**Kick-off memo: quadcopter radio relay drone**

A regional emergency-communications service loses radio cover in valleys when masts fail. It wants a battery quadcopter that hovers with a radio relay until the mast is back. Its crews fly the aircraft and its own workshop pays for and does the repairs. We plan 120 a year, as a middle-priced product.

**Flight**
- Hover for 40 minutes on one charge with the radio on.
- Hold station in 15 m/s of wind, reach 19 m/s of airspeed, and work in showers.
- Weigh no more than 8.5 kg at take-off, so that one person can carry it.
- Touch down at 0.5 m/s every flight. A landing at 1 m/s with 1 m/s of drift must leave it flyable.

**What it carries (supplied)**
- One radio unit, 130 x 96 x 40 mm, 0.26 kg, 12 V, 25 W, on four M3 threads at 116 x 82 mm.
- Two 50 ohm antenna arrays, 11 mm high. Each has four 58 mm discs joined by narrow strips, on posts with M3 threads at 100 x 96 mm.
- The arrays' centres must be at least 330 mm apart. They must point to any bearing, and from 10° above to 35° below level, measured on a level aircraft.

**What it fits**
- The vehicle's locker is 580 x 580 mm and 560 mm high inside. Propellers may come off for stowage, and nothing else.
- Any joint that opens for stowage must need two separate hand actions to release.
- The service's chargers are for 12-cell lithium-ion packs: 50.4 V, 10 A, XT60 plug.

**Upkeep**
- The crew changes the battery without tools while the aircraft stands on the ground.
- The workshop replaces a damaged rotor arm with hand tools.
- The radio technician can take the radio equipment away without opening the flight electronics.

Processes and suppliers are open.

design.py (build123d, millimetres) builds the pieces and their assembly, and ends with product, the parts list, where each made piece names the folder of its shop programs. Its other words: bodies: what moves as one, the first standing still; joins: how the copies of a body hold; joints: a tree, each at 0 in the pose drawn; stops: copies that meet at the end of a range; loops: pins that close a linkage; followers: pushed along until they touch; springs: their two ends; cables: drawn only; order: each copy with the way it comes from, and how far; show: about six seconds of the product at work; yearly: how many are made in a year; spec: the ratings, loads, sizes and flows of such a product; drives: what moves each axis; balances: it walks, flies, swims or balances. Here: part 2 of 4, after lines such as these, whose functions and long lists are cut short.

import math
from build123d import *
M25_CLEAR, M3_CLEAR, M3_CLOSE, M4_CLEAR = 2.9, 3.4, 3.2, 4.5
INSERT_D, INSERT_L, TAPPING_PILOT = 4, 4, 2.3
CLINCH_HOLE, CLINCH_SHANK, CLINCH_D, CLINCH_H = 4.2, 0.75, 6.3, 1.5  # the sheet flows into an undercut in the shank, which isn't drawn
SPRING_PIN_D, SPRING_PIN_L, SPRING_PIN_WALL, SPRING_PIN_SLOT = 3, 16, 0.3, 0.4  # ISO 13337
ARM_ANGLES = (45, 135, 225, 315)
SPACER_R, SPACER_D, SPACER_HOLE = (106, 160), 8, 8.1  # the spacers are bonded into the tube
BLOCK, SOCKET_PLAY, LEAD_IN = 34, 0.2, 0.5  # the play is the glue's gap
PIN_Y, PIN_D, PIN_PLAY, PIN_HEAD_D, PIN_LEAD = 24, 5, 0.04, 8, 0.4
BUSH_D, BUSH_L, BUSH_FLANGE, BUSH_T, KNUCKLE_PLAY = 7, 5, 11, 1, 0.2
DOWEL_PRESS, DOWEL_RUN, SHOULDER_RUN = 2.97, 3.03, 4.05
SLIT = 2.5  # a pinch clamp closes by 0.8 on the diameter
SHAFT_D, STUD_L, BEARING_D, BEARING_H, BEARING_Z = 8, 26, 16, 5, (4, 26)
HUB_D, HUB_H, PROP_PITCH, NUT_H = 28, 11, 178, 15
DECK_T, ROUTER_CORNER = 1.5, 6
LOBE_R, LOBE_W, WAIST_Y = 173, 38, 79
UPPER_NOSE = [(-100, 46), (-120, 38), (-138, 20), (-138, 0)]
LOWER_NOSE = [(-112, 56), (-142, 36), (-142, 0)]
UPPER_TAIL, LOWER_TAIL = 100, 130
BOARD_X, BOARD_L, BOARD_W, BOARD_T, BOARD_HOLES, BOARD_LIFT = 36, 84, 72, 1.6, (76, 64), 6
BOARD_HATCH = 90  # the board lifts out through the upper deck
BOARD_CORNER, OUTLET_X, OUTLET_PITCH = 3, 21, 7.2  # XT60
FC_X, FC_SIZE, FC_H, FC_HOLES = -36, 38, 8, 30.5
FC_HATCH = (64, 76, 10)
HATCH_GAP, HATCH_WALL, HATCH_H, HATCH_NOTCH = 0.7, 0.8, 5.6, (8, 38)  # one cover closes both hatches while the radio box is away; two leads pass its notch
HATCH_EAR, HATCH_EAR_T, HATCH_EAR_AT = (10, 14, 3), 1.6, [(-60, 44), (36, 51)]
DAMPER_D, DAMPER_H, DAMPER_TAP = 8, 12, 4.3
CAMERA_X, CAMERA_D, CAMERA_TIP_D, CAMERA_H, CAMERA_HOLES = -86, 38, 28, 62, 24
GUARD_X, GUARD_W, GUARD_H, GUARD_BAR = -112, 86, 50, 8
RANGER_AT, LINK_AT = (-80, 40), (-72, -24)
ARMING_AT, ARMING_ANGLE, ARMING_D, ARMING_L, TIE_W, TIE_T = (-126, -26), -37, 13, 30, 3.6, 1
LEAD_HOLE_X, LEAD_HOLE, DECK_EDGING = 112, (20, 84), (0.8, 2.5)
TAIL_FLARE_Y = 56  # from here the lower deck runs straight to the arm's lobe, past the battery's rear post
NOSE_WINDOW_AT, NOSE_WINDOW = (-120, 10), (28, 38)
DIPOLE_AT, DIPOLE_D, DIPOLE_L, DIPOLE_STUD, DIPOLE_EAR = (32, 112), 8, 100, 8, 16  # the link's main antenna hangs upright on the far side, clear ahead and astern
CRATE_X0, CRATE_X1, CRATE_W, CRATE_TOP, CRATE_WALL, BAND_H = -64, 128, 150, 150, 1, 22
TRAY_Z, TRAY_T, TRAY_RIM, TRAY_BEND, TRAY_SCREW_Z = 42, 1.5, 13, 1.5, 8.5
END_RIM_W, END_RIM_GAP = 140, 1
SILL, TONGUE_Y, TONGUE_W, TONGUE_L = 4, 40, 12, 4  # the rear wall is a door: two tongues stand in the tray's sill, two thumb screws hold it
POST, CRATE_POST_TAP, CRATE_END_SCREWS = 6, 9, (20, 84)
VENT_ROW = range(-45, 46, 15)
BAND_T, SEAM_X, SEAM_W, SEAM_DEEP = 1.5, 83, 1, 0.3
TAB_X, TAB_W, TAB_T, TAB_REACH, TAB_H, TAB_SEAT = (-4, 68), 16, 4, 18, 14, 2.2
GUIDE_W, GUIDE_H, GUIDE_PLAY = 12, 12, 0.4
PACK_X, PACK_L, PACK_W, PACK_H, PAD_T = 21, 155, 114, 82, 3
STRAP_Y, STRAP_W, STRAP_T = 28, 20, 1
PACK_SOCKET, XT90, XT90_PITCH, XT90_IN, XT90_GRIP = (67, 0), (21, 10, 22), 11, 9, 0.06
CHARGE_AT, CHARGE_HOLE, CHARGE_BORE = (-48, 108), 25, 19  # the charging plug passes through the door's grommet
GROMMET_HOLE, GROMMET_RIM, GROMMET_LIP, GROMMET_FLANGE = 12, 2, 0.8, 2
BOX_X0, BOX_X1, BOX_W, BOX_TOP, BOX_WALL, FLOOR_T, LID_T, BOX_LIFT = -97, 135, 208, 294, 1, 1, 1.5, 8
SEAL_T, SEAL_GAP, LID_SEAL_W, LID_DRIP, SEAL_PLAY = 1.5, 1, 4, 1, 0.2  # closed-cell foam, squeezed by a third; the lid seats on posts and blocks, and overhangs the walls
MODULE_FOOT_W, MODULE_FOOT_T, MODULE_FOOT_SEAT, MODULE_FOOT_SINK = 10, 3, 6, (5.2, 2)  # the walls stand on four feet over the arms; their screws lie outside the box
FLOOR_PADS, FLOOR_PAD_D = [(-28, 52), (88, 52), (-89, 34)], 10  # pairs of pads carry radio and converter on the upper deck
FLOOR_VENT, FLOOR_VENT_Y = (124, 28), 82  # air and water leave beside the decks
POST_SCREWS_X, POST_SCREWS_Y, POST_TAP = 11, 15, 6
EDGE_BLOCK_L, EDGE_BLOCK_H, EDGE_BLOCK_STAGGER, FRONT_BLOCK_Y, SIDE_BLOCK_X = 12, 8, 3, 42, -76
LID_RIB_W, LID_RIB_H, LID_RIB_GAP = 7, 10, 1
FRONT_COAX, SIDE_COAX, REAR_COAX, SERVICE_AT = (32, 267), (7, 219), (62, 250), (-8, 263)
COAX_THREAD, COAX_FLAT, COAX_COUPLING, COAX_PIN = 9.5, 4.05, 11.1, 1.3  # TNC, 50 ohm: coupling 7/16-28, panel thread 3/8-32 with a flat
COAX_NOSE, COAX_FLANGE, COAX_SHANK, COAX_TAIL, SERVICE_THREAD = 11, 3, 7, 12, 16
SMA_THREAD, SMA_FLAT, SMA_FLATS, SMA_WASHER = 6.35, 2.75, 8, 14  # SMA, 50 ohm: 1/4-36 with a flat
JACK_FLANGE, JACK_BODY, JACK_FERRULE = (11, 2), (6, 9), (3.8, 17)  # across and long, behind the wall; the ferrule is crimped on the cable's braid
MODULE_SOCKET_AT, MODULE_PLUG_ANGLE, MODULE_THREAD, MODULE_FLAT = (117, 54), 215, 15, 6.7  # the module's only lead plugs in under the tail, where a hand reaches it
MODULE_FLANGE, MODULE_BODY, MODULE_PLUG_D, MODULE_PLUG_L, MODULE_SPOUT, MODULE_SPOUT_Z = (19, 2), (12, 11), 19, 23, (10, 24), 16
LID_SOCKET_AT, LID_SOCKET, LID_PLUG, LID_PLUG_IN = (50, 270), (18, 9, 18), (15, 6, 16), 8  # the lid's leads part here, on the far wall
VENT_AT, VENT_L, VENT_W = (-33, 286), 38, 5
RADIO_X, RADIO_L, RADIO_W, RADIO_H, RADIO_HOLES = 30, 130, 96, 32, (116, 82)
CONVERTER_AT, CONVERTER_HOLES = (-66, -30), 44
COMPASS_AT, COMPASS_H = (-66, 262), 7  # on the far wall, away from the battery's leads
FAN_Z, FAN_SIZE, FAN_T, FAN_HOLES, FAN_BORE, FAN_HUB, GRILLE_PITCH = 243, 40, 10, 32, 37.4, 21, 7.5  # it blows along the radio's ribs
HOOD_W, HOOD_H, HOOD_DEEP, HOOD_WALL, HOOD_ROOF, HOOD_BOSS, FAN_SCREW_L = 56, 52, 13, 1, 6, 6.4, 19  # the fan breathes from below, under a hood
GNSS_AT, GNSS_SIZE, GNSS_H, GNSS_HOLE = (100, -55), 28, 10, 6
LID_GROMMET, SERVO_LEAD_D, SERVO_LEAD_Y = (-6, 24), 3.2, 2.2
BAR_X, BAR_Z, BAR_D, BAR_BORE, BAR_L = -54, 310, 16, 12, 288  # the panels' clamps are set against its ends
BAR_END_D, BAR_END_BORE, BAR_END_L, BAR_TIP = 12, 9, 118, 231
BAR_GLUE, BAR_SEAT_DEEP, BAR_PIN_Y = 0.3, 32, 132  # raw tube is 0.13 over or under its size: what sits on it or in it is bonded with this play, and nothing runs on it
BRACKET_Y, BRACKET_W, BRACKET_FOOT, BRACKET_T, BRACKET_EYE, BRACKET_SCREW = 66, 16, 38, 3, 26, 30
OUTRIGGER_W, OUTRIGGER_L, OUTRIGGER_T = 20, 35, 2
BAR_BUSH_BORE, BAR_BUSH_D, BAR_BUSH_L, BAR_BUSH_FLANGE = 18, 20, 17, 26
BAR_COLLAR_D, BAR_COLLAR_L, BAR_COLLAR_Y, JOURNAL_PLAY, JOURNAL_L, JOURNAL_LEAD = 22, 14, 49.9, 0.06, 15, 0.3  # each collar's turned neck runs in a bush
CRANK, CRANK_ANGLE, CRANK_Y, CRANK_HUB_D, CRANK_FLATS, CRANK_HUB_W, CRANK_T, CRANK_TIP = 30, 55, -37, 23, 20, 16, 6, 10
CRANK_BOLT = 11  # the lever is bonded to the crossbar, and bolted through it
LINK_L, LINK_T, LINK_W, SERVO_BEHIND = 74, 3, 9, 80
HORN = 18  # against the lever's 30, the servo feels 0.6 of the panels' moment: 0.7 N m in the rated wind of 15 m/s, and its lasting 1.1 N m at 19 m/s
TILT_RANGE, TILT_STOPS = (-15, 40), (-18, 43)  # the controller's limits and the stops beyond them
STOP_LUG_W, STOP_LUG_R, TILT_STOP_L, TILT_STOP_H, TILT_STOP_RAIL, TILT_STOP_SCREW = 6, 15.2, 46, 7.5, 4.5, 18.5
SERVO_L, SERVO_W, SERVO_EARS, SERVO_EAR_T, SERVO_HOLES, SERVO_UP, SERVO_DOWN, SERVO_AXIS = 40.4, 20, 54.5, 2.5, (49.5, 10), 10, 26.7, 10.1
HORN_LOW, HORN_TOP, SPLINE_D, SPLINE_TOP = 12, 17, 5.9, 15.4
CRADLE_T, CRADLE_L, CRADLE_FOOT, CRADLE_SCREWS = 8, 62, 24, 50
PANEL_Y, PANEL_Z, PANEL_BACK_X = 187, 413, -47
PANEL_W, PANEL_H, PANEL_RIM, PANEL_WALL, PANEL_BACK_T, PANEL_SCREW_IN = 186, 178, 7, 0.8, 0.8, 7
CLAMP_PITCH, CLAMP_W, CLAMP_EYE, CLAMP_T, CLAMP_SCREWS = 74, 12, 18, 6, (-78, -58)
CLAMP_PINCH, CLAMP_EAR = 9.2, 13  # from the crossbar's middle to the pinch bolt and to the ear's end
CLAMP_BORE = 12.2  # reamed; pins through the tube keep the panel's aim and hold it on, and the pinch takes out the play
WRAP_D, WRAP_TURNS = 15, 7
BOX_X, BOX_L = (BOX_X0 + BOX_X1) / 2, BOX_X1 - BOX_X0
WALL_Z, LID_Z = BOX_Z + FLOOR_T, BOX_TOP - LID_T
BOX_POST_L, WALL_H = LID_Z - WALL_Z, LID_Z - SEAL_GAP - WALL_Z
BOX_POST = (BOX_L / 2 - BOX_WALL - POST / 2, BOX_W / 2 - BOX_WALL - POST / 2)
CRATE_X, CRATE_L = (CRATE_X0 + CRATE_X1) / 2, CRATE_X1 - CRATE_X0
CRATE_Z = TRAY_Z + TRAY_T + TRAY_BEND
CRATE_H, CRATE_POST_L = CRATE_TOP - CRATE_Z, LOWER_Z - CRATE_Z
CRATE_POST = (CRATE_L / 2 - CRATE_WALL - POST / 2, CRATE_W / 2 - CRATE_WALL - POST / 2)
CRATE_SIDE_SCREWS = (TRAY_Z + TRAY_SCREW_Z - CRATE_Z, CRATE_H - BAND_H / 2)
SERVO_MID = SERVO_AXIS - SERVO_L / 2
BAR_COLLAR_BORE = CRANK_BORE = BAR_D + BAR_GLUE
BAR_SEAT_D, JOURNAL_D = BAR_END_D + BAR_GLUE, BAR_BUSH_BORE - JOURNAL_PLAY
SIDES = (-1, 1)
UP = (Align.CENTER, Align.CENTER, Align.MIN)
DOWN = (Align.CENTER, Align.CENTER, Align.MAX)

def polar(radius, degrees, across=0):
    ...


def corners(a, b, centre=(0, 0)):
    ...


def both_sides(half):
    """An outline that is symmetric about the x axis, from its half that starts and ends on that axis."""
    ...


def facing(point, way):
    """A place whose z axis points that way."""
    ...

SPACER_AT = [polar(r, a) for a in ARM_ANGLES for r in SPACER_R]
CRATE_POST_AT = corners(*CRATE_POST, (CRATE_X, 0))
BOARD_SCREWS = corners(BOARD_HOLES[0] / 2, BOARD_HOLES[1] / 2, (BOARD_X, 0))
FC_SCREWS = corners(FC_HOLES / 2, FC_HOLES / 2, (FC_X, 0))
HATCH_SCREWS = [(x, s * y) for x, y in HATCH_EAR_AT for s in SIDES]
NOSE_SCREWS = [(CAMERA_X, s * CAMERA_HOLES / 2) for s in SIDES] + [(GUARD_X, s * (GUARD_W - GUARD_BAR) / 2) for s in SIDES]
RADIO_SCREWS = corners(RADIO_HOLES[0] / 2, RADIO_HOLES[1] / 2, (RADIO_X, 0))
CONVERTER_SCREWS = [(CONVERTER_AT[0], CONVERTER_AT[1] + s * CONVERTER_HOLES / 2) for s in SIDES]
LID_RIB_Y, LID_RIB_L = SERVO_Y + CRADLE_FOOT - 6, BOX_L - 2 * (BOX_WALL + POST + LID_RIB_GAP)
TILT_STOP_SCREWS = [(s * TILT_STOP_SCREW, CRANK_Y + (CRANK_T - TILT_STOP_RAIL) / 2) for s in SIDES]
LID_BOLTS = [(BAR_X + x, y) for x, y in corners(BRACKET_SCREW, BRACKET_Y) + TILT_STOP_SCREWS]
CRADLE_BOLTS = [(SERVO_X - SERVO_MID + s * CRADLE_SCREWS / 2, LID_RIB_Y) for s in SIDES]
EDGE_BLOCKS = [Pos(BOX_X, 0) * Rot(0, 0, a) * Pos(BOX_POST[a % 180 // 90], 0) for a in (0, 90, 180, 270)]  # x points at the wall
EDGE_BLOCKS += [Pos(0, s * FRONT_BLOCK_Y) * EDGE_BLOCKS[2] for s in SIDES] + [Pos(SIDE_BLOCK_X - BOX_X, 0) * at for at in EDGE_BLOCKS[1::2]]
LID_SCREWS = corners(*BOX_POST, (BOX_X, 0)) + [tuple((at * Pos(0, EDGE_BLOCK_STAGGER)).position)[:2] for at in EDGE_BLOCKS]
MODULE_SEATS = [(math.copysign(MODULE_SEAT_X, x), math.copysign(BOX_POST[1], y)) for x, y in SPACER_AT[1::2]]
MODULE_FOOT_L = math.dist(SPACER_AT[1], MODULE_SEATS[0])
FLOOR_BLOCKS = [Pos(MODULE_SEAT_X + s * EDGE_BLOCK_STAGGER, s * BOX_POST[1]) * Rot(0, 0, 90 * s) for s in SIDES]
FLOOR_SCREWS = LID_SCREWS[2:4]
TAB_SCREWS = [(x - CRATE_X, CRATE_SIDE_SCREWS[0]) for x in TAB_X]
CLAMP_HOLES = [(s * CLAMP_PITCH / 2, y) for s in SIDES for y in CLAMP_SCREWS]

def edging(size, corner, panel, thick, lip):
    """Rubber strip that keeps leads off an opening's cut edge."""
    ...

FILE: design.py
def make_propeller_nut():
    with BuildPart() as nut:
        Cylinder(9, 2, align=UP)
        with Locations((0, 0, 2)):
            Cone(9, 6.4, 2.5, align=UP)
        with BuildSketch():
            RegularPolygon(6.5, 6, major_radius=False)
        extrude(amount=NUT_H - 3)
        Cylinder(6.2, NUT_H, align=UP)
        fillet(nut.edges().group_by(Axis.Z)[-1], 1.5)
        Cylinder(SHAFT_D / 2, NUT_H, align=UP, mode=Mode.SUBTRACT)
    return nut.part


# ---------------------------------------------------------------- decks and what they carry

def deck_plan(nose, tail):
    lobe = LOBE_W / 2
    waist = WAIST_Y * math.sqrt(2) - lobe
    with BuildSketch() as plan:
        Polygon(*both_sides([*tail, polar(LOBE_R, 45, -lobe), polar(LOBE_R, 45, lobe), polar(waist, 45, lobe), polar(waist, 135, -lobe), polar(LOBE_R, 135, -lobe), polar(LOBE_R, 135, lobe), polar(125, 135, lobe), *nose]), align=None)
        fillet(plan.vertices(), ROUTER_CORNER)
        with Locations(*SPACER_AT):
            Circle(M4_CLEAR / 2, mode=Mode.SUBTRACT)
    return plan.sketch


TIE_SLOTS = [tuple(Vector(ARMING_AT) + Vector(polar(0, ARMING_ANGLE, s * (ARMING_D + TIE_T) / 2)))[:2] for s in SIDES]
CAMERA_LEAD = (CAMERA_X, 0)
RANGER_LEAD = (RANGER_AT[0] + 3, RANGER_AT[1] - 6)


def make_lower_deck():
    plan = deck_plan(LOWER_NOSE, [(LOWER_TAIL, 0), (LOWER_TAIL, TAIL_FLARE_Y)])
    socket = keyed_hole(SMA_THREAD, SMA_FLAT)
    with BuildPart() as deck:
        with BuildSketch() as blank:
            add(plan)
            SlotCenterPoint((DIPOLE_AT[0], WAIST_Y), DIPOLE_AT, DIPOLE_EAR)  # the antenna's ear
            fillet([v for v in blank.vertices() if abs(v.Y - WAIST_Y) < 0.01 and abs(v.X - DIPOLE_AT[0]) < DIPOLE_EAR / 2 + 0.01], ROUTER_CORNER / 2)
            with Locations(DIPOLE_AT):
                add(socket, mode=Mode.SUBTRACT)
            with Locations(*CRATE_POST_AT, *BOARD_SCREWS, *FC_SCREWS, *NOSE_SCREWS):
                Circle(M3_CLEAR / 2, mode=Mode.SUBTRACT)
            with Locations((LEAD_HOLE_X, 0)):  # cable and lightening openings
                RectangleRounded(*LEAD_HOLE, ROUTER_CORNER, mode=Mode.SUBTRACT)
            with Locations((BOARD_X, 0)):
                RectangleRounded(62, 50, ROUTER_CORNER, mode=Mode.SUBTRACT)
            with Locations(*[(0, s * 56) for s in SIDES]):
                RectangleRounded(80, 24, ROUTER_CORNER, mode=Mode.SUBTRACT)
            with Locations((FC_X, 0)):
                RectangleRounded(18, 34, ROUTER_CORNER, mode=Mode.SUBTRACT)
            with Locations(*[Rot(0, 0, a) * Pos(sum(SPACER_R) / 2, 0) for a in ARM_ANGLES[1:3]]):  # the rear lobes carry the battery's posts, and stay whole
                RectangleRounded(36, 18, ROUTER_CORNER, mode=Mode.SUBTRACT)
            with Locations(NOSE_WINDOW_AT):
                RectangleRounded(*NOSE_WINDOW, ROUTER_CORNER, mode=Mode.SUBTRACT)
            with Locations(CAMERA_LEAD, RANGER_LEAD):
                Circle(4, mode=Mode.SUBTRACT)
            with Locations(*TIE_SLOTS):
                Circle(2.2, mode=Mode.SUBTRACT)
        extrude(amount=DECK_T)
    return deck.part


def make_deck_grommet():
    return edging(LEAD_HOLE, ROUTER_CORNER, DECK_T, *DECK_EDGING)


def make_upper_deck():
    plan = deck_plan(UPPER_NOSE, [(UPPER_TAIL, 0), polar(UPPER_TAIL * math.sqrt(2) - LOBE_W / 2, 45, -LOBE_W / 2)])
    with BuildPart() as deck:
        with BuildSketch():
            add(plan)
            with Locations((BOARD_X, 0)):  # openings over the boards
                RectangleRounded(BOARD_HATCH, BOARD_HATCH, ROUTER_CORNER, mode=Mode.SUBTRACT)
            with Locations((FC_X - 12, 0)):
                RectangleRounded(*FC_HATCH, mode=Mode.SUBTRACT)
            with Locations(*HATCH_SCREWS):
                Circle(CLINCH_HOLE / 2, mode=Mode.SUBTRACT)
        extrude(amount=DECK_T)
    return deck.part


def hatch_room(grow):
    """One outline around both hatches, that far outside their edges."""
    long, wide, corner = FC_HATCH
    with BuildSketch() as room:
        with Locations((BOARD_X, 0)):
            RectangleRounded(BOARD_HATCH + 2 * grow, BOARD_HATCH + 2 * grow, ROUTER_CORNER + grow)
        with Locations((FC_X - 12, 0)):
            RectangleRounded(long + 2 * grow, wide + 2 * grow, corner + grow)
            Rectangle(BOARD_X - FC_X + 12, wide + 2 * grow, align=(Align.MIN, Align.CENTER))
    return room.sketch


def make_hatch_cover():
    outside, room = hatch_room(HATCH_GAP + HATCH_WALL), hatch_room(HATCH_GAP)
    with BuildPart() as cover:  # it stands on the upper deck
        with BuildSketch():
            with Locations(*HATCH_SCREWS):
                RectangleRounded(*HATCH_EAR)
        extrude(amount=HATCH_EAR_T)
        extrude(outside, amount=HATCH_H)
        extrude(room, amount=HATCH_H - HATCH_WALL, mode=Mode.SUBTRACT)
        with Locations((FC_X - 12 - FC_HATCH[0] / 2, 0)):  # the way for the link's and the range sensor's leads
            Box(*HATCH_NOTCH, 3 * HATCH_H, mode=Mode.SUBTRACT)
        with Locations(*HATCH_SCREWS):
            Cylinder(M3_CLEAR / 2, 3 * HATCH_H, mode=Mode.SUBTRACT)
    return cover.part


def make_distribution_board():
    with BuildPart() as board:
        with BuildSketch():
            RectangleRounded(BOARD_L, BOARD_W, BOARD_CORNER)
            with GridLocations(*BOARD_HOLES, 2, 2):
                Circle(M3_CLOSE / 2, mode=Mode.SUBTRACT)
        extrude(amount=BOARD_T)
    return board.part


def make_flight_controller():
    with BuildPart() as unit:
        with BuildSketch():
            RectangleRounded(FC_SIZE, FC_SIZE, 3)
            with GridLocations(FC_HOLES, FC_HOLES, 2, 2):  # the usual 30.5 mm square
                Circle(M3_CLOSE / 2, mode=Mode.SUBTRACT)
        extrude(amount=2.5)
        Box(FC_SIZE - 2, 20, FC_H - 2, align=UP)  # sockets on all four sides
        Box(20, FC_SIZE - 2, FC_H - 2, align=UP)
        Box(16, 16, FC_H, align=UP)
    return unit.part


def make_camera():
    with BuildPart() as camera:
        with BuildSketch(Plane.XZ) as section:
            Polygon((0, 0), (0, -CAMERA_H), (CAMERA_TIP_D / 2, -CAMERA_H), (CAMERA_D / 2, -CAMERA_H / 2), (CAMERA_D / 2, 0), align=None)
            fillet(section.vertices().group_by(Axis.Y)[0].sort_by(Axis.X)[-1], 9)
        revolve(axis=Axis.Z)
        with Locations(*[facing((0, 0, z), (-1, 0, 0)) for z in (-14, -29)]):  # day and night lenses
            Cylinder(6, CAMERA_D / 2 + 0.5, align=UP)
        with Locations(*[(0, s * CAMERA_HOLES / 2) for s in SIDES]):
            Hole(1.5, 7)
    return camera.part


def make_camera_guard():
    with BuildPart() as guard:
        with BuildSketch(Plane.YZ) as hoop:
            Rectangle(GUARD_W, GUARD_H, align=(Align.CENTER, Align.MAX))
            Rectangle(GUARD_W - 2 * GUARD_BAR, GUARD_H - GUARD_BAR, align=(Align.CENTER, Align.MAX), mode=Mode.SUBTRACT)
            fillet(hoop.vertices().group_by(Axis.Y)[0], GUARD_BAR + 2)
            fillet(hoop.vertices().filter_by_position(Axis.Y, GUARD_BAR - GUARD_H - 0.1, GUARD_BAR - GUARD_H + 0.1), 3)
        extrude(amount=GUARD_BAR / 2, both=True)
        with Locations(*[(0, s * (GUARD_W - GUARD_BAR) / 2) for s in SIDES]):
            Hole(INSERT_D / 2, INSERT_L + 3)
    return guard.part


def small_unit(length, width, height):
    with BuildPart() as unit:
        Box(length, width, height, align=UP)
        fillet(unit.edges().filter_by(Axis.Z), 3)
    return unit.part


def make_range_sensor():
    body = small_unit(18, 24, 22)
    with BuildPart() as sensor:
        add(body)
        with Locations((0, -6, 22), (0, 6, 22)):
            Cylinder(4.5, 3, align=UP)
    return sensor.part


def make_link_unit():
    return small_unit(26, 16, 14)


def make_link_dipole():
    with BuildPart() as dipole:  # it hangs on a 1/4-36 stud with a flat
        Cylinder(DIPOLE_D / 2, DIPOLE_L, align=DOWN)
        fillet(dipole.edges().group_by(Axis.Z)[0], 3)
        Cylinder(DIPOLE_D / 2 + 2, DIPOLE_STUD, align=DOWN)
        add(keyed_shank(SMA_THREAD, SMA_FLAT, DIPOLE_STUD))
    return dipole.part


def make_compass():
    return small_unit(20, 20, COMPASS_H)


def make_gnss_receiver():
    return small_unit(GNSS_SIZE, GNSS_SIZE, GNSS_H)


def make_soft_mount():
    with BuildPart() as mount:
        Cylinder(DAMPER_D / 2, DAMPER_H, align=UP)
        with Locations(facing((0, 0, DAMPER_H), (0, 0, 1)), facing((0, 0, 0), (0, 0, -1))):
            Hole(1.5, DAMPER_TAP)
    return mount.part


def make_arming_plug():
    with BuildPart() as plug:
        Cylinder(ARMING_D / 2, ARMING_L)
        chamfer(plug.edges().filter_by(GeomType.CIRCLE), 0.8)
        with BuildSketch(Plane.XY.offset(-8)):  # the seam of plug and socket
            Circle(ARMING_D)
            Circle(ARMING_D / 2 - 1.2, mode=Mode.SUBTRACT)
        extrude(amount=2, mode=Mode.SUBTRACT)
    return plug.part


def make_cable_tie():
    drop = ARMING_D / 2 + DECK_T
    with BuildPart() as tie:
        with BuildSketch():
            for grow, mode in ((TIE_T, Mode.ADD), (0, Mode.SUBTRACT)):
                Circle(ARMING_D / 2 + grow, mode=mode)
                Rectangle(ARMING_D + 2 * grow, drop + grow, align=(Align.CENTER, Align.MAX), mode=mode)
        extrude(amount=TIE_W / 2, both=True)
    return tie.part


def keyed_section(width, thick):
    with BuildSketch() as section:
        Rectangle(width, thick)
        chamfer(section.vertices().group_by(Axis.X)[-1], 2.2)
    return section.sketch


def make_charge_plug():
    with BuildPart() as plug:  # XT60
        for width, thick, length in ((16, 8.2, 20), (13.5, 6, 28)):
            extrude(keyed_section(width, thick), amount=length)
    return plug.part


# ---------------------------------------------------------------- battery box

def make_battery_post():
    with BuildPart() as post:
        Box(POST, POST, CRATE_POST_L, align=UP)
        with Locations((0, 0, CRATE_POST_L)):
            Hole(1.5, CRATE_POST_TAP)
        with Locations(*[(0, 0, z) for z in CRATE_SIDE_SCREWS]):
            Cylinder(1.5, POST, rotation=(90, 0, 0), mode=Mode.SUBTRACT)
        with Locations(*[(0, 0, z) for z in CRATE_END_SCREWS]):
            Cylinder(1.5, POST, rotation=(0, 90, 0), mode=Mode.SUBTRACT)
    return post.part


def battery_side(hand):
    with BuildPart() as wall:
        with BuildSketch():
            Rectangle(CRATE_L, CRATE_H, align=(Align.CENTER, Align.MIN))
            with Locations(*[(s * CRATE_POST[0], z) for s in SIDES for z in CRATE_SIDE_SCREWS], *TAB_SCREWS):
                Circle(M3_CLEAR / 2, mode=Mode.SUBTRACT)
        extrude(amount=CRATE_WALL)
        with Locations((hand * (SEAM_X - CRATE_X), CRATE_H / 2, CRATE_WALL)):
            Box(SEAM_W, CRATE_H, SEAM_DEEP, align=DOWN, mode=Mode.SUBTRACT)
    return wall.part


def make_battery_side():
    return battery_side(1)


def make_battery_far_side():
    return battery_side(-1)


def make_battery_band():
    with BuildPart() as band:
        with BuildSketch():
            RectangleRounded(CRATE_L, BAND_H, 2)
            with GridLocations(2 * CRATE_POST[0], 0, 2, 1):
                Circle(M3_CLEAR / 2, mode=Mode.SUBTRACT)
            with GridLocations(TAB_X[1] - TAB_X[0] + 22, 0, 2, 1):
                RectangleRounded(12, BAND_H - 8, 2.5, mode=Mode.SUBTRACT)
        extrude(amount=BAND_T)
    return band.part


def battery_end(door):
    with BuildPart() as wall:
        with BuildSketch() as plan:
            Rectangle(CRATE_W - 2 * CRATE_WALL - 0.6 * door, CRATE_H, align=(Align.CENTER, Align.MIN))
            if door:
                with GridLocations(2 * TONGUE_Y, 0, 2, 1):
                    RectangleRounded(TONGUE_W, 2 * TONGUE_L, 1.5)
                fillet([v for v in plan.vertices() if abs(v.Y) < 0.01 and abs(abs(v.X) - TONGUE_Y) < TONGUE_W], 2.1)
                with Locations((CHARGE_AT[0], CHARGE_AT[1] - CRATE_Z)):
                    Circle(CHARGE_HOLE / 2, mode=Mode.SUBTRACT)
            with Locations(*[(s * CRATE_POST[1], z) for s in SIDES for z in CRATE_END_SCREWS[door:]]):
                Circle(M3_CLEAR / 2, mode=Mode.SUBTRACT)
            with Locations(*[(x, CRATE_H / 2) for x in VENT_ROW[2 * door:]]):  # air for the pack
                SlotOverall(64, 7, rotation=90, mode=Mode.SUBTRACT)
        extrude(amount=CRATE_WALL)
    return wall.part


def make_battery_front():
    return battery_end(False)


def make_battery_rear():
    return battery_end(True)


STRAP_SLOT = (2.5, STRAP_W + 4)
STRAP_SLOTS = corners((PACK_L + STRAP_SLOT[0]) / 2, STRAP_Y, (PACK_X - CRATE_X, 0))  # the straps bear on their inner edges
TRAY_WINDOW = (128, 84)
TRAY_L = CRATE_L + 2 * END_RIM_GAP
TRAY_SCREWS = [s * CRATE_POST[0] for s in SIDES] + [x for x, _ in TAB_SCREWS]


def make_battery_tray():
    with BuildPart() as tray:
        for plane, inside, length, shift in ((Plane.YZ, CRATE_W, TRAY_L - 2 * TRAY_BEND, 0), (Plane.XZ, TRAY_L + 2 * SILL, END_RIM_W, SILL)):  # side rims; front rim and sill
            with BuildSketch(plane):
                for grow, mode in ((TRAY_T, Mode.ADD), (0, Mode.SUBTRACT)):
                    with Locations((shift, TRAY_T - grow)):
                        RectangleRounded(inside + 2 * grow, 4 * TRAY_RIM, TRAY_BEND + grow, align=(Align.CENTER, Align.MIN), mode=mode)
                with Locations((CRATE_L / 2 + SILL, 0)):
                    Rectangle(2 * CRATE_L, 2 * TRAY_RIM, align=(Align.MAX, Align.CENTER), mode=Mode.INTERSECT)
            extrude(amount=length / 2, both=True)
        with BuildSketch():
            with Locations(*STRAP_SLOTS):
                SlotOverall(STRAP_SLOT[1], STRAP_SLOT[0], rotation=90)
            with Locations(*[((CRATE_L - CRATE_WALL) / 2, s * TONGUE_Y) for s in SIDES]):
                SlotOverall(TONGUE_W + 4, CRATE_WALL + 0.6, rotation=90)
            with Locations((PACK_X - CRATE_X, 0)):
                RectangleRounded(*TRAY_WINDOW, ROUTER_CORNER)
        extrude(amount=TRAY_T, mode=Mode.SUBTRACT)
        with Locations(*[(x, 0, TRAY_SCREW_Z) for x in TRAY_SCREWS]):
            Cylinder(M3_CLEAR / 2, 2 * CRATE_W, rotation=(90, 0, 0), mode=Mode.SUBTRACT)
    return tray.part


def make_tray_tab():
    with BuildPart() as tab:  # it hangs on the wall and carries the tray under the pack's edge; its origin is the tray's lower corner
        with BuildSketch(Plane.YZ) as section:
            Polygon((-TAB_REACH, 0), (-TAB_REACH, -TAB_T), (TAB_T, -TAB_T), (TAB_T, TAB_H), (0, TAB_H), (0, 0), align=None)
            fillet(section.vertices().group_by(Axis.X)[-1], 1.5)
        extrude(amount=TAB_W / 2, both=True)
        with Locations(facing((0, TAB_T, TRAY_SCREW_Z), (0, 1, 0))):
            CounterBoreHole(M3_CLEAR / 2, 3.1, TAB_T - TAB_SEAT)
    return tab.part


def make_pack_guide():
    with BuildPart() as guide:  # the nut of a tab's screw, and the pack's guide; its origin is at the foot of the wall
        with BuildSketch() as plan:
            Rectangle(GUIDE_W, (CRATE_W - PACK_W) / 2 - CRATE_WALL - GUIDE_PLAY, align=(Align.CENTER, Align.MAX))
            chamfer(plan.vertices().group_by(Axis.Y)[0], 4)
        extrude(amount=GUIDE_H)
        chamfer(guide.edges().filter_by(Axis.X).group_by(Axis.Y)[-1].sort_by(Axis.Z)[0], CRATE_WALL)  # it clears the tray's bend
        with Locations(facing((0, 0, TRAY_SCREW_Z - TRAY_T), (0, 1, 0))):
            Hole(INSERT_D / 2, INSERT_L + 3)
    return guide.part


def make_battery_pad():
    with BuildPart() as pad:
        with BuildSketch():
            RectangleRounded(PACK_L - 4, PACK_W - 2, 3)
            RectangleRounded(*TRAY_WINDOW, ROUTER_CORNER, mode=Mode.SUBTRACT)
        extrude(amount=PAD_T)
    return pad.part


def make_battery_pack():
    with BuildPart() as pack:
        Box(PACK_L, PACK_W, PACK_H, align=UP)
        fillet(pack.edges().filter_by(Axis.X), 4)
        extrude(Pos(*PACK_SOCKET, PACK_H) * Rot(0, 0, 90) * keyed_section(XT90[0] - XT90_GRIP, XT90[1] - XT90_GRIP), amount=-XT90_IN, mode=Mode.SUBTRACT)
    return pack.part


def make_battery_plug():
    with BuildPart() as plug:  # XT90
        extrude(keyed_section(*XT90[:2]), amount=XT90[2])
    return plug.part

def make_battery_strap():
    height = PACK_H + PAD_T + TRAY_T
    with BuildPart() as strap:
        with BuildSketch(Plane.XZ):
            with Locations((0, height / 2)):
                RectangleRounded(PACK_L + 2 * STRAP_T, height + 2 * STRAP_T, STRAP_T)
                Rectangle(PACK_L, height, mode=Mode.SUBTRACT)
        extrude(amount=STRAP_W / 2, both=True)
    return strap.part


# ---------------------------------------------------------------- radio box

def make_module_foot():
    with BuildPart() as foot:  # its origin is on the deck, at the module's screw
        with BuildSketch():
            SlotCenterPoint((MODULE_FOOT_L / 2, 0), (MODULE_FOOT_L, 0), MODULE_FOOT_W)
        extrude(amount=MODULE_FOOT_T)
        with BuildSketch():
            SlotCenterPoint((MODULE_FOOT_L - MODULE_FOOT_SEAT / 2, 0), (MODULE_FOOT_L, 0), MODULE_FOOT_W)
        extrude(amount=BOX_LIFT)
        Hole(M4_CLEAR / 2)
        with Locations(facing((MODULE_FOOT_L, 0, 0), (0, 0, -1))):
            CounterBoreHole(M25_CLEAR / 2, MODULE_FOOT_SINK[0] / 2, MODULE_FOOT_SINK[1])
    return foot.part


def make_floor_pad():
    with BuildPart() as pad:
        Cylinder(FLOOR_PAD_D / 2, BOX_LIFT, align=DOWN)
        fillet(pad.edges().group_by(Axis.Z)[0], 1)
    return pad.part


def make_box_floor():
    socket = keyed_hole(MODULE_THREAD, MODULE_FLAT)
    with BuildPart() as floor:
        with BuildSketch():
            with Locations((BOX_X, 0)):
                RectangleRounded(BOX_L, BOX_W, 1)
            with Locations(*FLOOR_SCREWS, *MODULE_SEATS):
                Circle(M25_CLEAR / 2, mode=Mode.SUBTRACT)
            with Locations(*RADIO_SCREWS, *CONVERTER_SCREWS):
                Circle(M3_CLEAR / 2, mode=Mode.SUBTRACT)
            with Locations(MODULE_SOCKET_AT):
                add(socket, mode=Mode.SUBTRACT)
            with GridLocations(0, 2 * FLOOR_VENT_Y, 1, 2):  # over the decks' hatches the floor is closed
                RectangleRounded(*FLOOR_VENT, ROUTER_CORNER, mode=Mode.SUBTRACT)
        extrude(amount=FLOOR_T)
    return floor.part


def make_box_lid():
    with BuildPart() as lid:
        with BuildSketch():
            with Locations((BOX_X, 0)):
                RectangleRounded(BOX_L + 2 * LID_DRIP, BOX_W + 2 * LID_DRIP, 1 + LID_DRIP)
            with Locations(*LID_SCREWS):
                Circle(M25_CLEAR / 2, mode=Mode.SUBTRACT)
            with Locations(*LID_BOLTS, *CRADLE_BOLTS):
                Circle(M3_CLEAR / 2, mode=Mode.SUBTRACT)
            with Locations(LID_GROMMET):
                Circle(GROMMET_HOLE / 2, mode=Mode.SUBTRACT)
            with Locations(GNSS_AT):  # sealed by the receiver's pad
                Circle(GNSS_HOLE / 2, mode=Mode.SUBTRACT)
        extrude(amount=LID_T)
    return lid.part


def make_lid_gasket():
    length, width = BOX_L + 2 * LID_DRIP, BOX_W + 2 * LID_DRIP
    with BuildPart() as gasket:  # stuck under the lid; the walls' edges press into it
        with BuildSketch():
            with Locations((BOX_X, 0)):
                RectangleRounded(length, width, 1 + LID_DRIP)
                Rectangle(length - 2 * LID_SEAL_W, width - 2 * LID_SEAL_W, mode=Mode.SUBTRACT)
            with Locations(*LID_SCREWS[:4]):
                Rectangle(POST + 2 * SEAL_PLAY, POST + 2 * SEAL_PLAY, mode=Mode.SUBTRACT)
            with Locations(*EDGE_BLOCKS):
                Rectangle(POST + 2 * SEAL_PLAY, EDGE_BLOCK_L + 2, mode=Mode.SUBTRACT)
        extrude(amount=SEAL_T)
    return gasket.part


def make_lid_rib():
    with BuildPart() as rib:  # carries the servo's reaction to the front and rear walls
        Box(LID_RIB_L, LID_RIB_W, LID_RIB_H)
        with Locations(*[(x - BOX_X, 0) for x, _ in CRADLE_BOLTS]):
            Cylinder(M3_CLEAR / 2, LID_RIB_H, mode=Mode.SUBTRACT)
    return rib.part


def wall_screws(post, rise, upper, lower=()):
    """Seen from outside, from the middle of the wall's lower edge; upper and lower: where its blocks lie."""
    blocks = [(x, BOX_POST_L - EDGE_BLOCK_H / 2) for x in upper] + [(x, EDGE_BLOCK_H / 2) for x in lower]
    return [(s * post, z) for s in SIDES for z in (rise, BOX_POST_L - rise)] + [(x - EDGE_BLOCK_STAGGER, z) for x, z in blocks]


REAR_SCREWS = wall_screws(BOX_POST[1], POST_SCREWS_X, [0])
FRONT_SCREWS = wall_screws(BOX_POST[1], POST_SCREWS_X, [0, -FRONT_BLOCK_Y, FRONT_BLOCK_Y])
NEAR_SCREWS, FAR_SCREWS = (wall_screws(BOX_POST[0], POST_SCREWS_Y, [0, s * (BOX_X - SIDE_BLOCK_X)], [s * (BOX_X - at.position.X)]) for s, at in zip(SIDES, FLOOR_BLOCKS))
FRONT_HOLE, SIDE_HOLE = (-FRONT_COAX[0], FRONT_COAX[1] - WALL_Z), (SIDE_COAX[0] - BOX_X, SIDE_COAX[1] - WALL_Z)
REAR_HOLES = [(s * REAR_COAX[0], REAR_COAX[1] - WALL_Z) for s in SIDES]
SERVICE_HOLE = (SERVICE_AT[0] - BOX_X, SERVICE_AT[1] - WALL_Z)
FAN_SCREWS = corners(FAN_HOLES / 2, FAN_HOLES / 2, (0, FAN_Z - WALL_Z))


def keyed_hole(thread, flat):
    """The flat keeps a socket from turning."""
    with BuildSketch() as hole:
        Circle(thread / 2 + 0.1)
        with Locations((0, flat + 0.1)):
            Rectangle(2 * thread, thread, align=(Align.CENTER, Align.MIN), mode=Mode.SUBTRACT)
        fillet(hole.vertices().group_by(Axis.Y)[-1], 2.1)
    return hole.sketch


def keyed_shank(thread, flat, length):
    with BuildPart() as shank:
        Cylinder(thread / 2, length, align=UP)
        with Locations((0, flat)):
            Box(thread, thread, length, align=(Align.CENTER, Align.MIN, Align.MIN), mode=Mode.SUBTRACT)
    return shank.part


def box_wall(length, screws, coax=(), service=(), vents=(), fan=()):
    socket = keyed_hole(SMA_THREAD, SMA_FLAT)
    with BuildPart() as wall:
        with BuildSketch():
            Rectangle(length, WALL_H, align=(Align.CENTER, Align.MIN))
            for places, d in ((screws, M25_CLEAR), (service, SERVICE_THREAD + 0.2), (fan, M3_CLEAR)):
                if places:
                    with Locations(*places):
                        Circle(d / 2, mode=Mode.SUBTRACT)
            for place in coax:
                with Locations(place):
                    add(socket, mode=Mode.SUBTRACT)
            for x, z, long in vents:
                with Locations((x, z)):
                    SlotOverall(long, VENT_W, mode=Mode.SUBTRACT)
        extrude(amount=-BOX_WALL)
    return wall.part


def make_box_front():
    return box_wall(BOX_W - 2 * BOX_WALL, FRONT_SCREWS, [FRONT_HOLE])


def make_box_rear():
    grille = [(0, FAN_Z - WALL_Z + k * GRILLE_PITCH, round(math.sqrt(FAN_BORE ** 2 - (2 * k * GRILLE_PITCH) ** 2))) for k in range(-2, 3)]
    return box_wall(BOX_W - 2 * BOX_WALL, REAR_SCREWS, REAR_HOLES, vents=grille, fan=FAN_SCREWS)


def make_box_near_side():
    return box_wall(BOX_L, NEAR_SCREWS, [SIDE_HOLE], [SERVICE_HOLE], [(VENT_AT[0] - BOX_X, VENT_AT[1] - WALL_Z, VENT_L)])


def make_box_far_side():
    return box_wall(BOX_L, FAR_SCREWS, vents=[(BOX_X - VENT_AT[0], VENT_AT[1] - WALL_Z, VENT_L)])


def make_box_post():
    with BuildPart() as post:
        Box(POST, POST, BOX_POST_L, align=UP)
        with Locations(facing((0, 0, BOX_POST_L), (0, 0, 1)), facing((0, 0, 0), (0, 0, -1))):
            Hole(1.25, POST_TAP + 1.5)
        for rise, turn in ((POST_SCREWS_X, (0, 90, 0)), (POST_SCREWS_Y, (90, 0, 0))):
            with Locations((0, 0, rise), (0, 0, BOX_POST_L - rise)):
                Cylinder(1.25, POST, rotation=turn, mode=Mode.SUBTRACT)
    return post.part


def make_edge_block():
    with BuildPart() as block:
        Box(POST, EDGE_BLOCK_L, EDGE_BLOCK_H)
        with Locations((0, EDGE_BLOCK_STAGGER)):
            Cylinder(1.25, EDGE_BLOCK_H, mode=Mode.SUBTRACT)
        with Locations((0, -EDGE_BLOCK_STAGGER)):
            Cylinder(1.25, POST, rotation=(0, 90, 0), mode=Mode.SUBTRACT)
    return block.part


def make_radio_unit():
    with BuildPart() as radio:
        Box(RADIO_L, RADIO_W, RADIO_H, align=UP)
        fillet(radio.edges().filter_by(Axis.Z), 4)
        with Locations((0, 0, RADIO_H)):  # cooling ribs
            with GridLocations(0, 8, 1, 11):
                Box(RADIO_L - 12, 2, 8, align=UP)
        with GridLocations(*RADIO_HOLES, 2, 2):
            Cylinder(1.5, 8, align=UP, mode=Mode.SUBTRACT)
    return radio.part


def make_module_converter():
    body = small_unit(30, CONVERTER_HOLES + 10, 16)
    with BuildPart() as converter:
        add(body)
        with GridLocations(0, CONVERTER_HOLES, 1, 2):
            Cylinder(1.5, 7, align=UP, mode=Mode.SUBTRACT)
    return converter.part


def make_radio_fan():
    with BuildPart() as fan:  # frame, hub and blades are drawn as one
        with BuildSketch():
            RectangleRounded(FAN_SIZE, FAN_SIZE, 3)
            Circle(FAN_BORE / 2, mode=Mode.SUBTRACT)
            Circle(FAN_HUB / 2)
            with PolarLocations(FAN_BORE / 4 + 1, 7):
                Rectangle(FAN_BORE / 2 - 1, 0.8)
            with GridLocations(FAN_HOLES, FAN_HOLES, 2, 2):
                Circle(M3_CLEAR / 2, mode=Mode.SUBTRACT)
        extrude(amount=FAN_T)
    return fan.part


def make_fan_hood():
    low, high, inside = -HOOD_H / 2, HOOD_H / 2, HOOD_DEEP - HOOD_WALL
    with BuildPart() as hood:  # open below and toward the wall; its origin is on the fan's axis
        with BuildSketch(Plane.YZ):
            Polygon((low, 0), (high + HOOD_ROOF, 0), (high - HOOD_ROOF, HOOD_DEEP), (low, HOOD_DEEP), align=None)
        extrude(amount=HOOD_W / 2, both=True)
        offset(amount=-HOOD_WALL, openings=[hood.faces().sort_by(Axis.Y)[0], hood.faces().sort_by(Axis.Z)[0]], kind=Kind.INTERSECTION)
        with GridLocations(FAN_HOLES, FAN_HOLES, 2, 2):  # bosses for the fan's screws
            Cylinder(HOOD_BOSS / 2, inside, align=UP)
            Cylinder(TAPPING_PILOT / 2, inside - 2, align=UP, mode=Mode.SUBTRACT)
    return hood.part


def bulkhead(thread, flat, steps):
    """A sealed socket that is fitted from inside; its origin is on the wall's inner face."""
    shank = keyed_shank(thread, flat, BOX_WALL + COAX_NOSE)
    with BuildPart() as socket:
        add(shank)
        for across, long in steps:
            Cylinder(across / 2, long, align=DOWN)
    return socket.part


def make_coax_jack():
    return bulkhead(SMA_THREAD, SMA_FLAT, (JACK_FLANGE, JACK_BODY, JACK_FERRULE))


def make_module_socket():
    return bulkhead(MODULE_THREAD, MODULE_FLAT, (MODULE_FLANGE, MODULE_BODY))


def make_module_plug():
    across, long = MODULE_SPOUT
    with BuildPart() as plug:
        Cylinder(MODULE_PLUG_D / 2, 10, align=UP)
        Cylinder(MODULE_THREAD / 2, MODULE_PLUG_L, align=UP)
        chamfer(plug.edges().group_by(Axis.Z)[-1], 1)
        with Locations(facing((0, 0, MODULE_SPOUT_Z), (1, 0, 0))):
            Cylinder(across / 2, long, align=UP)
        Cylinder(MODULE_THREAD / 2, PLUG_THREAD, align=UP, mode=Mode.SUBTRACT)
    return plug.part


def make_lid_socket():
    with BuildPart() as socket:  # the plug comes from +z
        Box(*LID_SOCKET, align=DOWN)
        extrude(keyed_section(LID_PLUG[0] - XT90_GRIP, LID_PLUG[1] - XT90_GRIP), amount=-LID_PLUG_IN, mode=Mode.SUBTRACT)
    return socket.part


def make_lid_plug():
    with BuildPart() as plug:
        extrude(keyed_section(*LID_PLUG[:2]), amount=LID_PLUG[2])
    return plug.part


def make_coax_socket():
    with BuildPart() as socket:
        Cylinder(8.5, COAX_FLANGE / 2, align=UP)
        with BuildSketch():
            RegularPolygon(6.5, 6, major_radius=False)
        extrude(amount=COAX_FLANGE)
        Cylinder(COAX_COUPLING / 2, COAX_NOSE, align=UP)
        Cylinder(COAX_THREAD / 2, COAX_SHANK, align=DOWN)
        with Locations((0, COAX_FLAT)):
            Box(COAX_THREAD, COAX_THREAD, COAX_SHANK, align=(Align.CENTER, Align.MIN, Align.MAX), mode=Mode.SUBTRACT)
        Cylinder(COAX_PIN / 2, COAX_TAIL, align=DOWN)  # the centre contact's solder tail
        with Locations((0, 0, COAX_NOSE)):
            Hole(4.15, COAX_NOSE - COAX_FLANGE)
    return socket.part


def panel_nut(thread, flats):
    with BuildPart() as nut:
        with BuildSketch():
            RegularPolygon(flats / 2, 6, major_radius=False)
            Circle(thread / 2, mode=Mode.SUBTRACT)
        extrude(amount=2.5)
    return nut.part


def make_coax_nut():
    return panel_nut(COAX_THREAD, 13)


def make_jack_nut():
    body = panel_nut(SMA_THREAD, SMA_FLATS + 2)
    with BuildPart() as nut:  # with its washer
        Cylinder(SMA_WASHER / 2, 0.6, align=UP)
        Cylinder(SMA_THREAD / 2, 0.6, align=UP, mode=Mode.SUBTRACT)
        add(body)
    return nut.part


def make_module_nut():
    return panel_nut(MODULE_THREAD, MODULE_PLUG_D)


def make_service_nut():
    return panel_nut(SERVICE_THREAD, 20)


PLUG_SEAT, PLUG_THREAD, PLUG_L, ELBOW_Z, ELBOW_L = 6, 5, 26, 14, 11


def make_coax_plug():
    with BuildPart() as plug:
        Cylinder(7, 9, align=UP)
        chamfer(plug.edges().filter_by(GeomType.CIRCLE), 0.6)
        Cylinder(4, PLUG_L, align=UP)
        Cylinder(COAX_COUPLING / 2, PLUG_THREAD, align=UP, mode=Mode.SUBTRACT)
    return plug.part


def coax_elbow(ferrule):
    with BuildPart() as plug:
        with BuildSketch():
            RegularPolygon(SMA_FLATS / 2, 6, major_radius=False)
        extrude(amount=8)
        Cylinder(3.2, ELBOW_Z, align=UP)
        with Locations((0, 0, ELBOW_Z)):
            Box(SMA_FLATS, SMA_FLATS, SMA_FLATS)
        with Locations(facing((0, 0, ELBOW_Z), (0, -1, 0))):
            Cylinder(ferrule / 2, ELBOW_L, align=UP)
        Cylinder(SMA_THREAD / 2, PLUG_THREAD, align=UP, mode=Mode.SUBTRACT)
    return plug.part


def make_coax_elbow():
    return coax_elbow(4.5)


def make_feed_elbow():
    return coax_elbow(7.5)


def make_service_socket():
    with BuildPart() as socket:  # with its cap on
        with BuildSketch(Plane.XZ):
            Polygon((0, -12), (SERVICE_THREAD / 2, -12), (SERVICE_THREAD / 2, 0), (13, 0), (13, 3), (11, 3), (11, 11), (12, 11), (12, 17), (11, 18), (7.5, 18), (7, 21), (0, 21), align=None)
        revolve(axis=Axis.Z)
    return socket.part


def grommet(panel, hole, bore, ways=((0, 0),)):
    with BuildPart() as ring:
        Cylinder(hole / 2 + GROMMET_RIM, GROMMET_FLANGE, align=UP)
        with Locations((0, 0, -panel)):  # the lip that is pushed through
            Cone(hole / 2 - 0.5, hole / 2 + GROMMET_LIP, GROMMET_FLANGE, align=DOWN)
        Cylinder(hole / 2, panel, align=DOWN)
        with Locations(*ways):
            Cylinder(bore / 2, 2 * (panel + GROMMET_FLANGE), mode=Mode.SUBTRACT)
    return ring.part


def make_lid_grommet():
    return grommet(LID_T, GROMMET_HOLE, SERVO_LEAD_D, [(0, s * SERVO_LEAD_Y) for s in SIDES])


def make_battery_grommet():
    return grommet(CRATE_WALL, CHARGE_HOLE, CHARGE_BORE)


# ---------------------------------------------------------------- crossbar, tilt drive and panels

def make_bar_bracket():
    front, back, low, eye = -BRACKET_FOOT, BRACKET_FOOT, BOX_TOP - BAR_Z, BRACKET_EYE / 2
    with BuildPart() as bracket:
        with BuildSketch(Plane.XZ) as rib:
            Polygon((front, low), (back, low), (back, low + BRACKET_T + 1), polar(eye - 0.5, 60), polar(eye - 0.5, 120), (front, low + BRACKET_T + 1), align=None)
            with BuildSketch(mode=Mode.PRIVATE) as windows:
                Polygon((front + 8, low + BRACKET_T + 1), (-eye - 2, low + BRACKET_T + 1), (-eye - 2, -0.5), align=None)
                mirror(about=Plane.YZ)
                fillet(windows.vertices(), 1)
            add(windows.sketch, mode=Mode.SUBTRACT)
        extrude(amount=BRACKET_W / 2, both=True)
        with Locations((0, 0, low + BRACKET_T)):  # two ribs on one foot
            Box(3 * back, BRACKET_W - 2 * BRACKET_T, 3 * eye, align=UP, mode=Mode.SUBTRACT)
        Cylinder(eye, BRACKET_W, rotation=(90, 0, 0))
        with Locations((0, 0, low)):
            Box(eye, BRACKET_W, -low, align=UP)
            Box(OUTRIGGER_W, OUTRIGGER_L, OUTRIGGER_T, align=(Align.CENTER, Align.MIN, Align.MIN))  # the foot that reaches out to the lid's edge
        with BuildSketch(Plane.YZ):
            Polygon((0, low), (OUTRIGGER_L, low), (OUTRIGGER_L, low + OUTRIGGER_T + 1), (BRACKET_W / 2, -BAR_BUSH_D / 2 - 0.5), (0, -BAR_BUSH_D / 2 - 0.5), align=None)
        extrude(amount=BRACKET_T / 2, both=True)
        Cylinder(BAR_BUSH_D / 2, BRACKET_W, rotation=(90, 0, 0), mode=Mode.SUBTRACT)
        with Locations(*[(s * BRACKET_SCREW, 0, low + BRACKET_T) for s in SIDES]):
            Hole(M3_CLEAR / 2, BRACKET_T)
    return bracket.part


def flanged_bush(bore, outside, length, flange):
    with BuildPart() as bush:
        Cylinder(outside / 2, length - BUSH_T, align=DOWN)
        chamfer(bush.edges().group_by(Axis.Z)[0], 0.4)
        Cylinder(flange / 2, BUSH_T, align=UP)
        Cylinder(bore / 2, 2 * length, mode=Mode.SUBTRACT)
        chamfer(bush.edges().group_by(Axis.Z)[-1].sort_by(SortBy.RADIUS)[0], 0.4)
    return bush.part


def make_hinge_bush():
    return flanged_bush(PIN_D, BUSH_D, BUSH_L, BUSH_FLANGE)


def make_bar_bush():
    return flanged_bush(BAR_BUSH_BORE, BAR_BUSH_D, BAR_BUSH_L, BAR_BUSH_FLANGE)


CRANK_BOLT_Y = CRANK_Y + CRANK_BOLT
CRANK_BOLT_WAY = (-math.sin(math.radians(CRANK_ANGLE)), 0, math.cos(math.radians(CRANK_ANGLE)))
BAR_END_Y = BAR_TIP - BAR_END_L
BAR_PINS = (BAR_PIN_Y, PANEL_Y - CLAMP_PITCH / 2, PANEL_Y + CLAMP_PITCH / 2)  # through the crossbar, and through both eyes of the clamp
STOP_LUG_ANGLE = 270 - CRANK_ANGLE - sum(TILT_STOPS) / 2  # the lug points straight down in the middle of the range


def horn_angle(tilt):
    """Where the servo's horn points when the panels are tilted that far."""
    x, z = polar(CRANK, CRANK_ANGLE + tilt)
    span = math.hypot(x - SERVO_BEHIND, z)
    return math.degrees(math.atan2(z, x - SERVO_BEHIND) - math.acos((HORN ** 2 + span ** 2 - LINK_L ** 2) / (2 * HORN * span)))


HORN_ANGLE = horn_angle(0)
LINK_ANGLE = math.degrees(math.asin((polar(HORN, HORN_ANGLE)[1] - polar(CRANK, CRANK_ANGLE)[1]) / LINK_L))
SERVO_RANGE = [round(horn_angle(tilt) - HORN_ANGLE, 1) for tilt in TILT_RANGE]


def make_crossbar():
    with BuildPart() as bar:
        Cylinder(BAR_D / 2, BAR_L, rotation=(90, 0, 0))
        Cylinder(BAR_BORE / 2, BAR_L, rotation=(90, 0, 0), mode=Mode.SUBTRACT)
        with Locations(*[facing((0, s * BAR_L / 2, 0), (0, s, 0)) for s in SIDES]):  # drilled seats for the ends
            CounterSinkHole(BAR_SEAT_D / 2, BAR_SEAT_D / 2 + LEAD_IN, BAR_SEAT_DEEP, 90)
        with Locations(*[(0, s * BAR_PIN_Y) for s in SIDES]):
            Cylinder(SPRING_PIN_D / 2, 2 * BAR_D, rotation=(0, 90, 0), mode=Mode.SUBTRACT)
        with Locations(facing((0, CRANK_BOLT_Y, 0), CRANK_BOLT_WAY)):
            Cylinder(M3_CLOSE / 2, 2 * BAR_D, mode=Mode.SUBTRACT)
    return bar.part


def make_crossbar_end():
    with BuildPart() as end:
        Cylinder(BAR_END_D / 2, BAR_END_L, align=UP)
        Cylinder(BAR_END_BORE / 2, BAR_END_L, align=UP, mode=Mode.SUBTRACT)
        with Locations(*[(0, 0, y - BAR_END_Y) for y in BAR_PINS]):
            Cylinder(SPRING_PIN_D / 2, 2 * BAR_END_D, rotation=(0, 90, 0), mode=Mode.SUBTRACT)
    return end.part


def make_bar_collar():
    bore, neck, rim, face = BAR_COLLAR_BORE / 2, JOURNAL_D / 2, BAR_COLLAR_D / 2, BAR_COLLAR_L / 2
    with BuildPart() as collar:
        with BuildSketch(Plane.XZ) as section:
            Polygon((bore, -face), (rim, -face), (rim, face), (neck, face), (neck, face + JOURNAL_L), (bore, face + JOURNAL_L), align=None)
            chamfer(section.vertices().group_by(Axis.Y)[0], LEAD_IN)
            chamfer(section.vertices().group_by(Axis.Y)[-1].sort_by(Axis.X)[-1], JOURNAL_LEAD)
        revolve(axis=Axis.Z)
        with Locations(facing((0, 0, 0), (1, 0, 0))):
            Cylinder(1.5, BAR_COLLAR_D, align=UP, mode=Mode.SUBTRACT)
    return collar.part


def make_tilt_lever():
    flat = math.sqrt(CRANK_HUB_D ** 2 - CRANK_FLATS ** 2) / 2
    with BuildPart() as lever:
        with BuildSketch() as hub:
            Circle(CRANK_HUB_D / 2)
            Rectangle(CRANK_HUB_D, CRANK_FLATS, mode=Mode.INTERSECT)
        extrude(amount=-CRANK_HUB_W)
        with BuildSketch() as arm:
            Rectangle(STOP_LUG_R, STOP_LUG_W, rotation=STOP_LUG_ANGLE, align=(Align.MIN, Align.CENTER))
            Circle(STOP_LUG_R, mode=Mode.INTERSECT)
            add(hub.sketch)
            fillet([v for v in arm.vertices() if abs(math.hypot(v.X, v.Y) - CRANK_HUB_D / 2) < 0.01 and v.X < -flat - 1], 2.1)
            Polygon((flat, -CRANK_FLATS / 2), (CRANK, -CRANK_TIP / 2), (CRANK, CRANK_TIP / 2), (flat, CRANK_FLATS / 2), align=None)
            with Locations((CRANK, 0)):
                Circle(CRANK_TIP / 2)
        extrude(amount=-CRANK_T)
        Hole(CRANK_BORE / 2)
        chamfer([e for e in lever.edges().filter_by(GeomType.CIRCLE) if abs(e.radius - CRANK_BORE / 2) < 0.01], LEAD_IN)
        with Locations((CRANK, 0)):
            Hole(1.5)
        with Locations((0, 0, -CRANK_BOLT)):
            Cylinder(M3_CLOSE / 2, CRANK_HUB_D, rotation=(90, 0, 0), mode=Mode.SUBTRACT)
    return lever.part


def make_tilt_stop():
    low, swing = BOX_TOP - BAR_Z, (TILT_STOPS[1] - TILT_STOPS[0]) / 2
    seat, top, side = low + BRACKET_T, low + TILT_STOP_H, TILT_STOP_SCREW - 3.5
    with BuildPart() as stop:  # the lever's lug swings between its two shoulders; its origin is on the crossbar's axis
        with BuildSketch(Plane.XZ.offset(TILT_STOP_RAIL - CRANK_Y)):
            Polygon(*[(x, z) for z, x in both_sides([(low, 0), (low, TILT_STOP_L / 2), (seat, TILT_STOP_L / 2), (seat, side), (top, side - 2), (top, 0)])], align=None)
            Circle(CRANK_HUB_D / 2 + 1.2, mode=Mode.SUBTRACT)
        extrude(amount=-TILT_STOP_RAIL - CRANK_T, dir=(0, -1, 0))
        with BuildSketch(Plane.XZ.offset(LEAD_IN - CRANK_Y)):
            flank = [polar(r, swing - 90, STOP_LUG_W / 2) for r in (0, 2 * STOP_LUG_R)]
            Polygon(*flank[::-1], *[(-x, z) for x, z in flank], align=None)
        extrude(amount=-CRANK_HUB_W, dir=(0, -1, 0), mode=Mode.SUBTRACT)
        with Locations(*[(x, y, seat) for x, y in TILT_STOP_SCREWS]):
            Hole(M3_CLEAR / 2, BRACKET_T)
    return stop.part


def make_tilt_link():
    with BuildPart() as link:
        with BuildSketch():
            SlotCenterToCenter(LINK_L, LINK_W)
            with GridLocations(LINK_L, 0, 2, 1):
                Circle(SHOULDER_RUN / 2, mode=Mode.SUBTRACT)
        extrude(amount=LINK_T)
    return link.part


SERVO_SCREWS = corners(SERVO_HOLES[0] / 2, SERVO_HOLES[1] / 2, (SERVO_MID, 0))


def make_servo_case():
    with BuildPart() as case:
        with Locations((SERVO_MID, 0, -SERVO_DOWN)):
            Box(SERVO_L, SERVO_W, SERVO_UP + SERVO_DOWN, align=UP)
        fillet(case.edges().filter_by(Axis.Z), 1)
        with BuildSketch():
            with Locations((SERVO_MID, 0)):
                RectangleRounded(SERVO_EARS, SERVO_W, 1.6)
            with Locations(*SERVO_SCREWS):
                Circle(2.2, mode=Mode.SUBTRACT)
        extrude(amount=SERVO_EAR_T)
        with Locations((0, 0, SERVO_UP)):
            Cylinder(6.5, 1.6, align=UP)
        with Locations((0, 0, SERVO_UP - 2)):
            Cylinder(SPLINE_D / 2 + 0.05, 4, align=UP, mode=Mode.SUBTRACT)
    return case.part


def make_servo_output():
    with BuildPart() as output:  # 25-tooth spline with its metal arm
        with Locations((0, 0, SERVO_UP - 1.95)):
            Cylinder(SPLINE_D / 2, SPLINE_TOP - SERVO_UP + 2, align=UP)
        with BuildSketch(Plane.XY.offset(HORN_LOW)):
            Circle(7)
            SlotCenterPoint((HORN / 2, 0), (HORN, 0), 8)
            with Locations((HORN, 0)):
                Circle(1.5, mode=Mode.SUBTRACT)
        extrude(amount=HORN_TOP - HORN_LOW)
        with Locations((0, 0, HORN_TOP)):
            Cylinder(2.7, 1.5, align=UP)
    return output.part


def make_servo_cradle():
    low = BAR_Z - BOX_TOP  # the lid lies at +y of the servo's own axes
    with BuildPart() as cradle:
        with BuildSketch() as plate:
            with Locations((SERVO_MID, low)):
                Rectangle(CRADLE_L, low + SERVO_W / 2, align=(Align.CENTER, Align.MAX))
            with Locations((SERVO_MID, 0)):  # open at the top: the servo drops in with its lead on
                Rectangle(SERVO_L + 0.5, SERVO_W + 0.5, mode=Mode.SUBTRACT)
            chamfer(plate.vertices().group_by(Axis.Y)[0].sort_by(Axis.X)[1:3], 1)
            with Locations(*SERVO_SCREWS):
                Circle(TAPPING_PILOT / 2, mode=Mode.SUBTRACT)
        extrude(amount=-CRADLE_T)
        with Locations((SERVO_MID, low, 0)):
            Box(CRADLE_L, BRACKET_T, CRADLE_FOOT, align=(Align.CENTER, Align.MAX, Align.MAX))
        for s in SIDES:
            with BuildSketch(Plane.YZ.offset(SERVO_MID + s * (CRADLE_L / 2 - 1))):
                Polygon((low - BRACKET_T, -CRADLE_FOOT), (low - BRACKET_T, -CRADLE_T), (-SERVO_W / 2, -CRADLE_T), align=None)
            extrude(amount=1, both=True)
        with Locations(*[(SERVO_MID + s * CRADLE_SCREWS / 2, low, 6 - CRADLE_FOOT) for s in SIDES]):
            Cylinder(M3_CLEAR / 2, 2 * BRACKET_T, rotation=(90, 0, 0), mode=Mode.SUBTRACT)
    return cradle.part


BAR_IN_PANEL = (BAR_Z - PANEL_Z, PANEL_BACK_X - BAR_X)  # the crossbar's y and z in a panel's coordinates


def make_panel_clamp():
    (y, z), eye, back = BAR_IN_PANEL, CLAMP_EYE / 2, -PANEL_BACK_T - CLAMP_T
    edge, top = -PANEL_H / 2 - 0.3, CLAMP_SCREWS[1] + 7
    with BuildPart() as clamp:
        for s in SIDES:
            with BuildSketch(Plane.YZ.offset(s * CLAMP_PITCH / 2)) as side:
                Polygon((y - CLAMP_EAR, z + eye), (y - CLAMP_EAR, z - eye), (y + 6, z - eye), (edge + 2, back), (top, back), (top, -PANEL_BACK_T), (edge, -PANEL_BACK_T), (edge, z + 3), (y + 6, z + eye), align=None)
                fillet([v for v in side.vertices() if y < v.X < y + 7 and v.Y > z], 5.5)
                fillet(side.vertices().group_by(Axis.X)[0], 0.8)
                with Locations((y, z)):
                    Rectangle(CLAMP_EAR, SLIT, align=(Align.MAX, Align.CENTER), mode=Mode.SUBTRACT)
            extrude(amount=CLAMP_W / 2, both=True)
        with Locations((0, edge, -PANEL_BACK_T - 3)):  # the web under the panel's edge
            Box(CLAMP_PITCH, edge - y - WRAP_D / 2 - 1.5, z + 5, align=(Align.CENTER, Align.MAX, Align.MIN))
        with Locations((0, y, z)):
            Cylinder(CLAMP_BORE / 2, 2 * CLAMP_PITCH, rotation=(0, 90, 0), mode=Mode.SUBTRACT)
            with GridLocations(CLAMP_PITCH, 0, 2, 1):
                Cylinder(SPRING_PIN_D / 2, 2 * CLAMP_EYE, mode=Mode.SUBTRACT)
        with Locations(*CLAMP_HOLES, *[(s * CLAMP_PITCH / 2, y - CLAMP_PINCH) for s in SIDES]):
            Cylinder(M3_CLEAR / 2, 3 * CLAMP_EYE, mode=Mode.SUBTRACT)
    return clamp.part
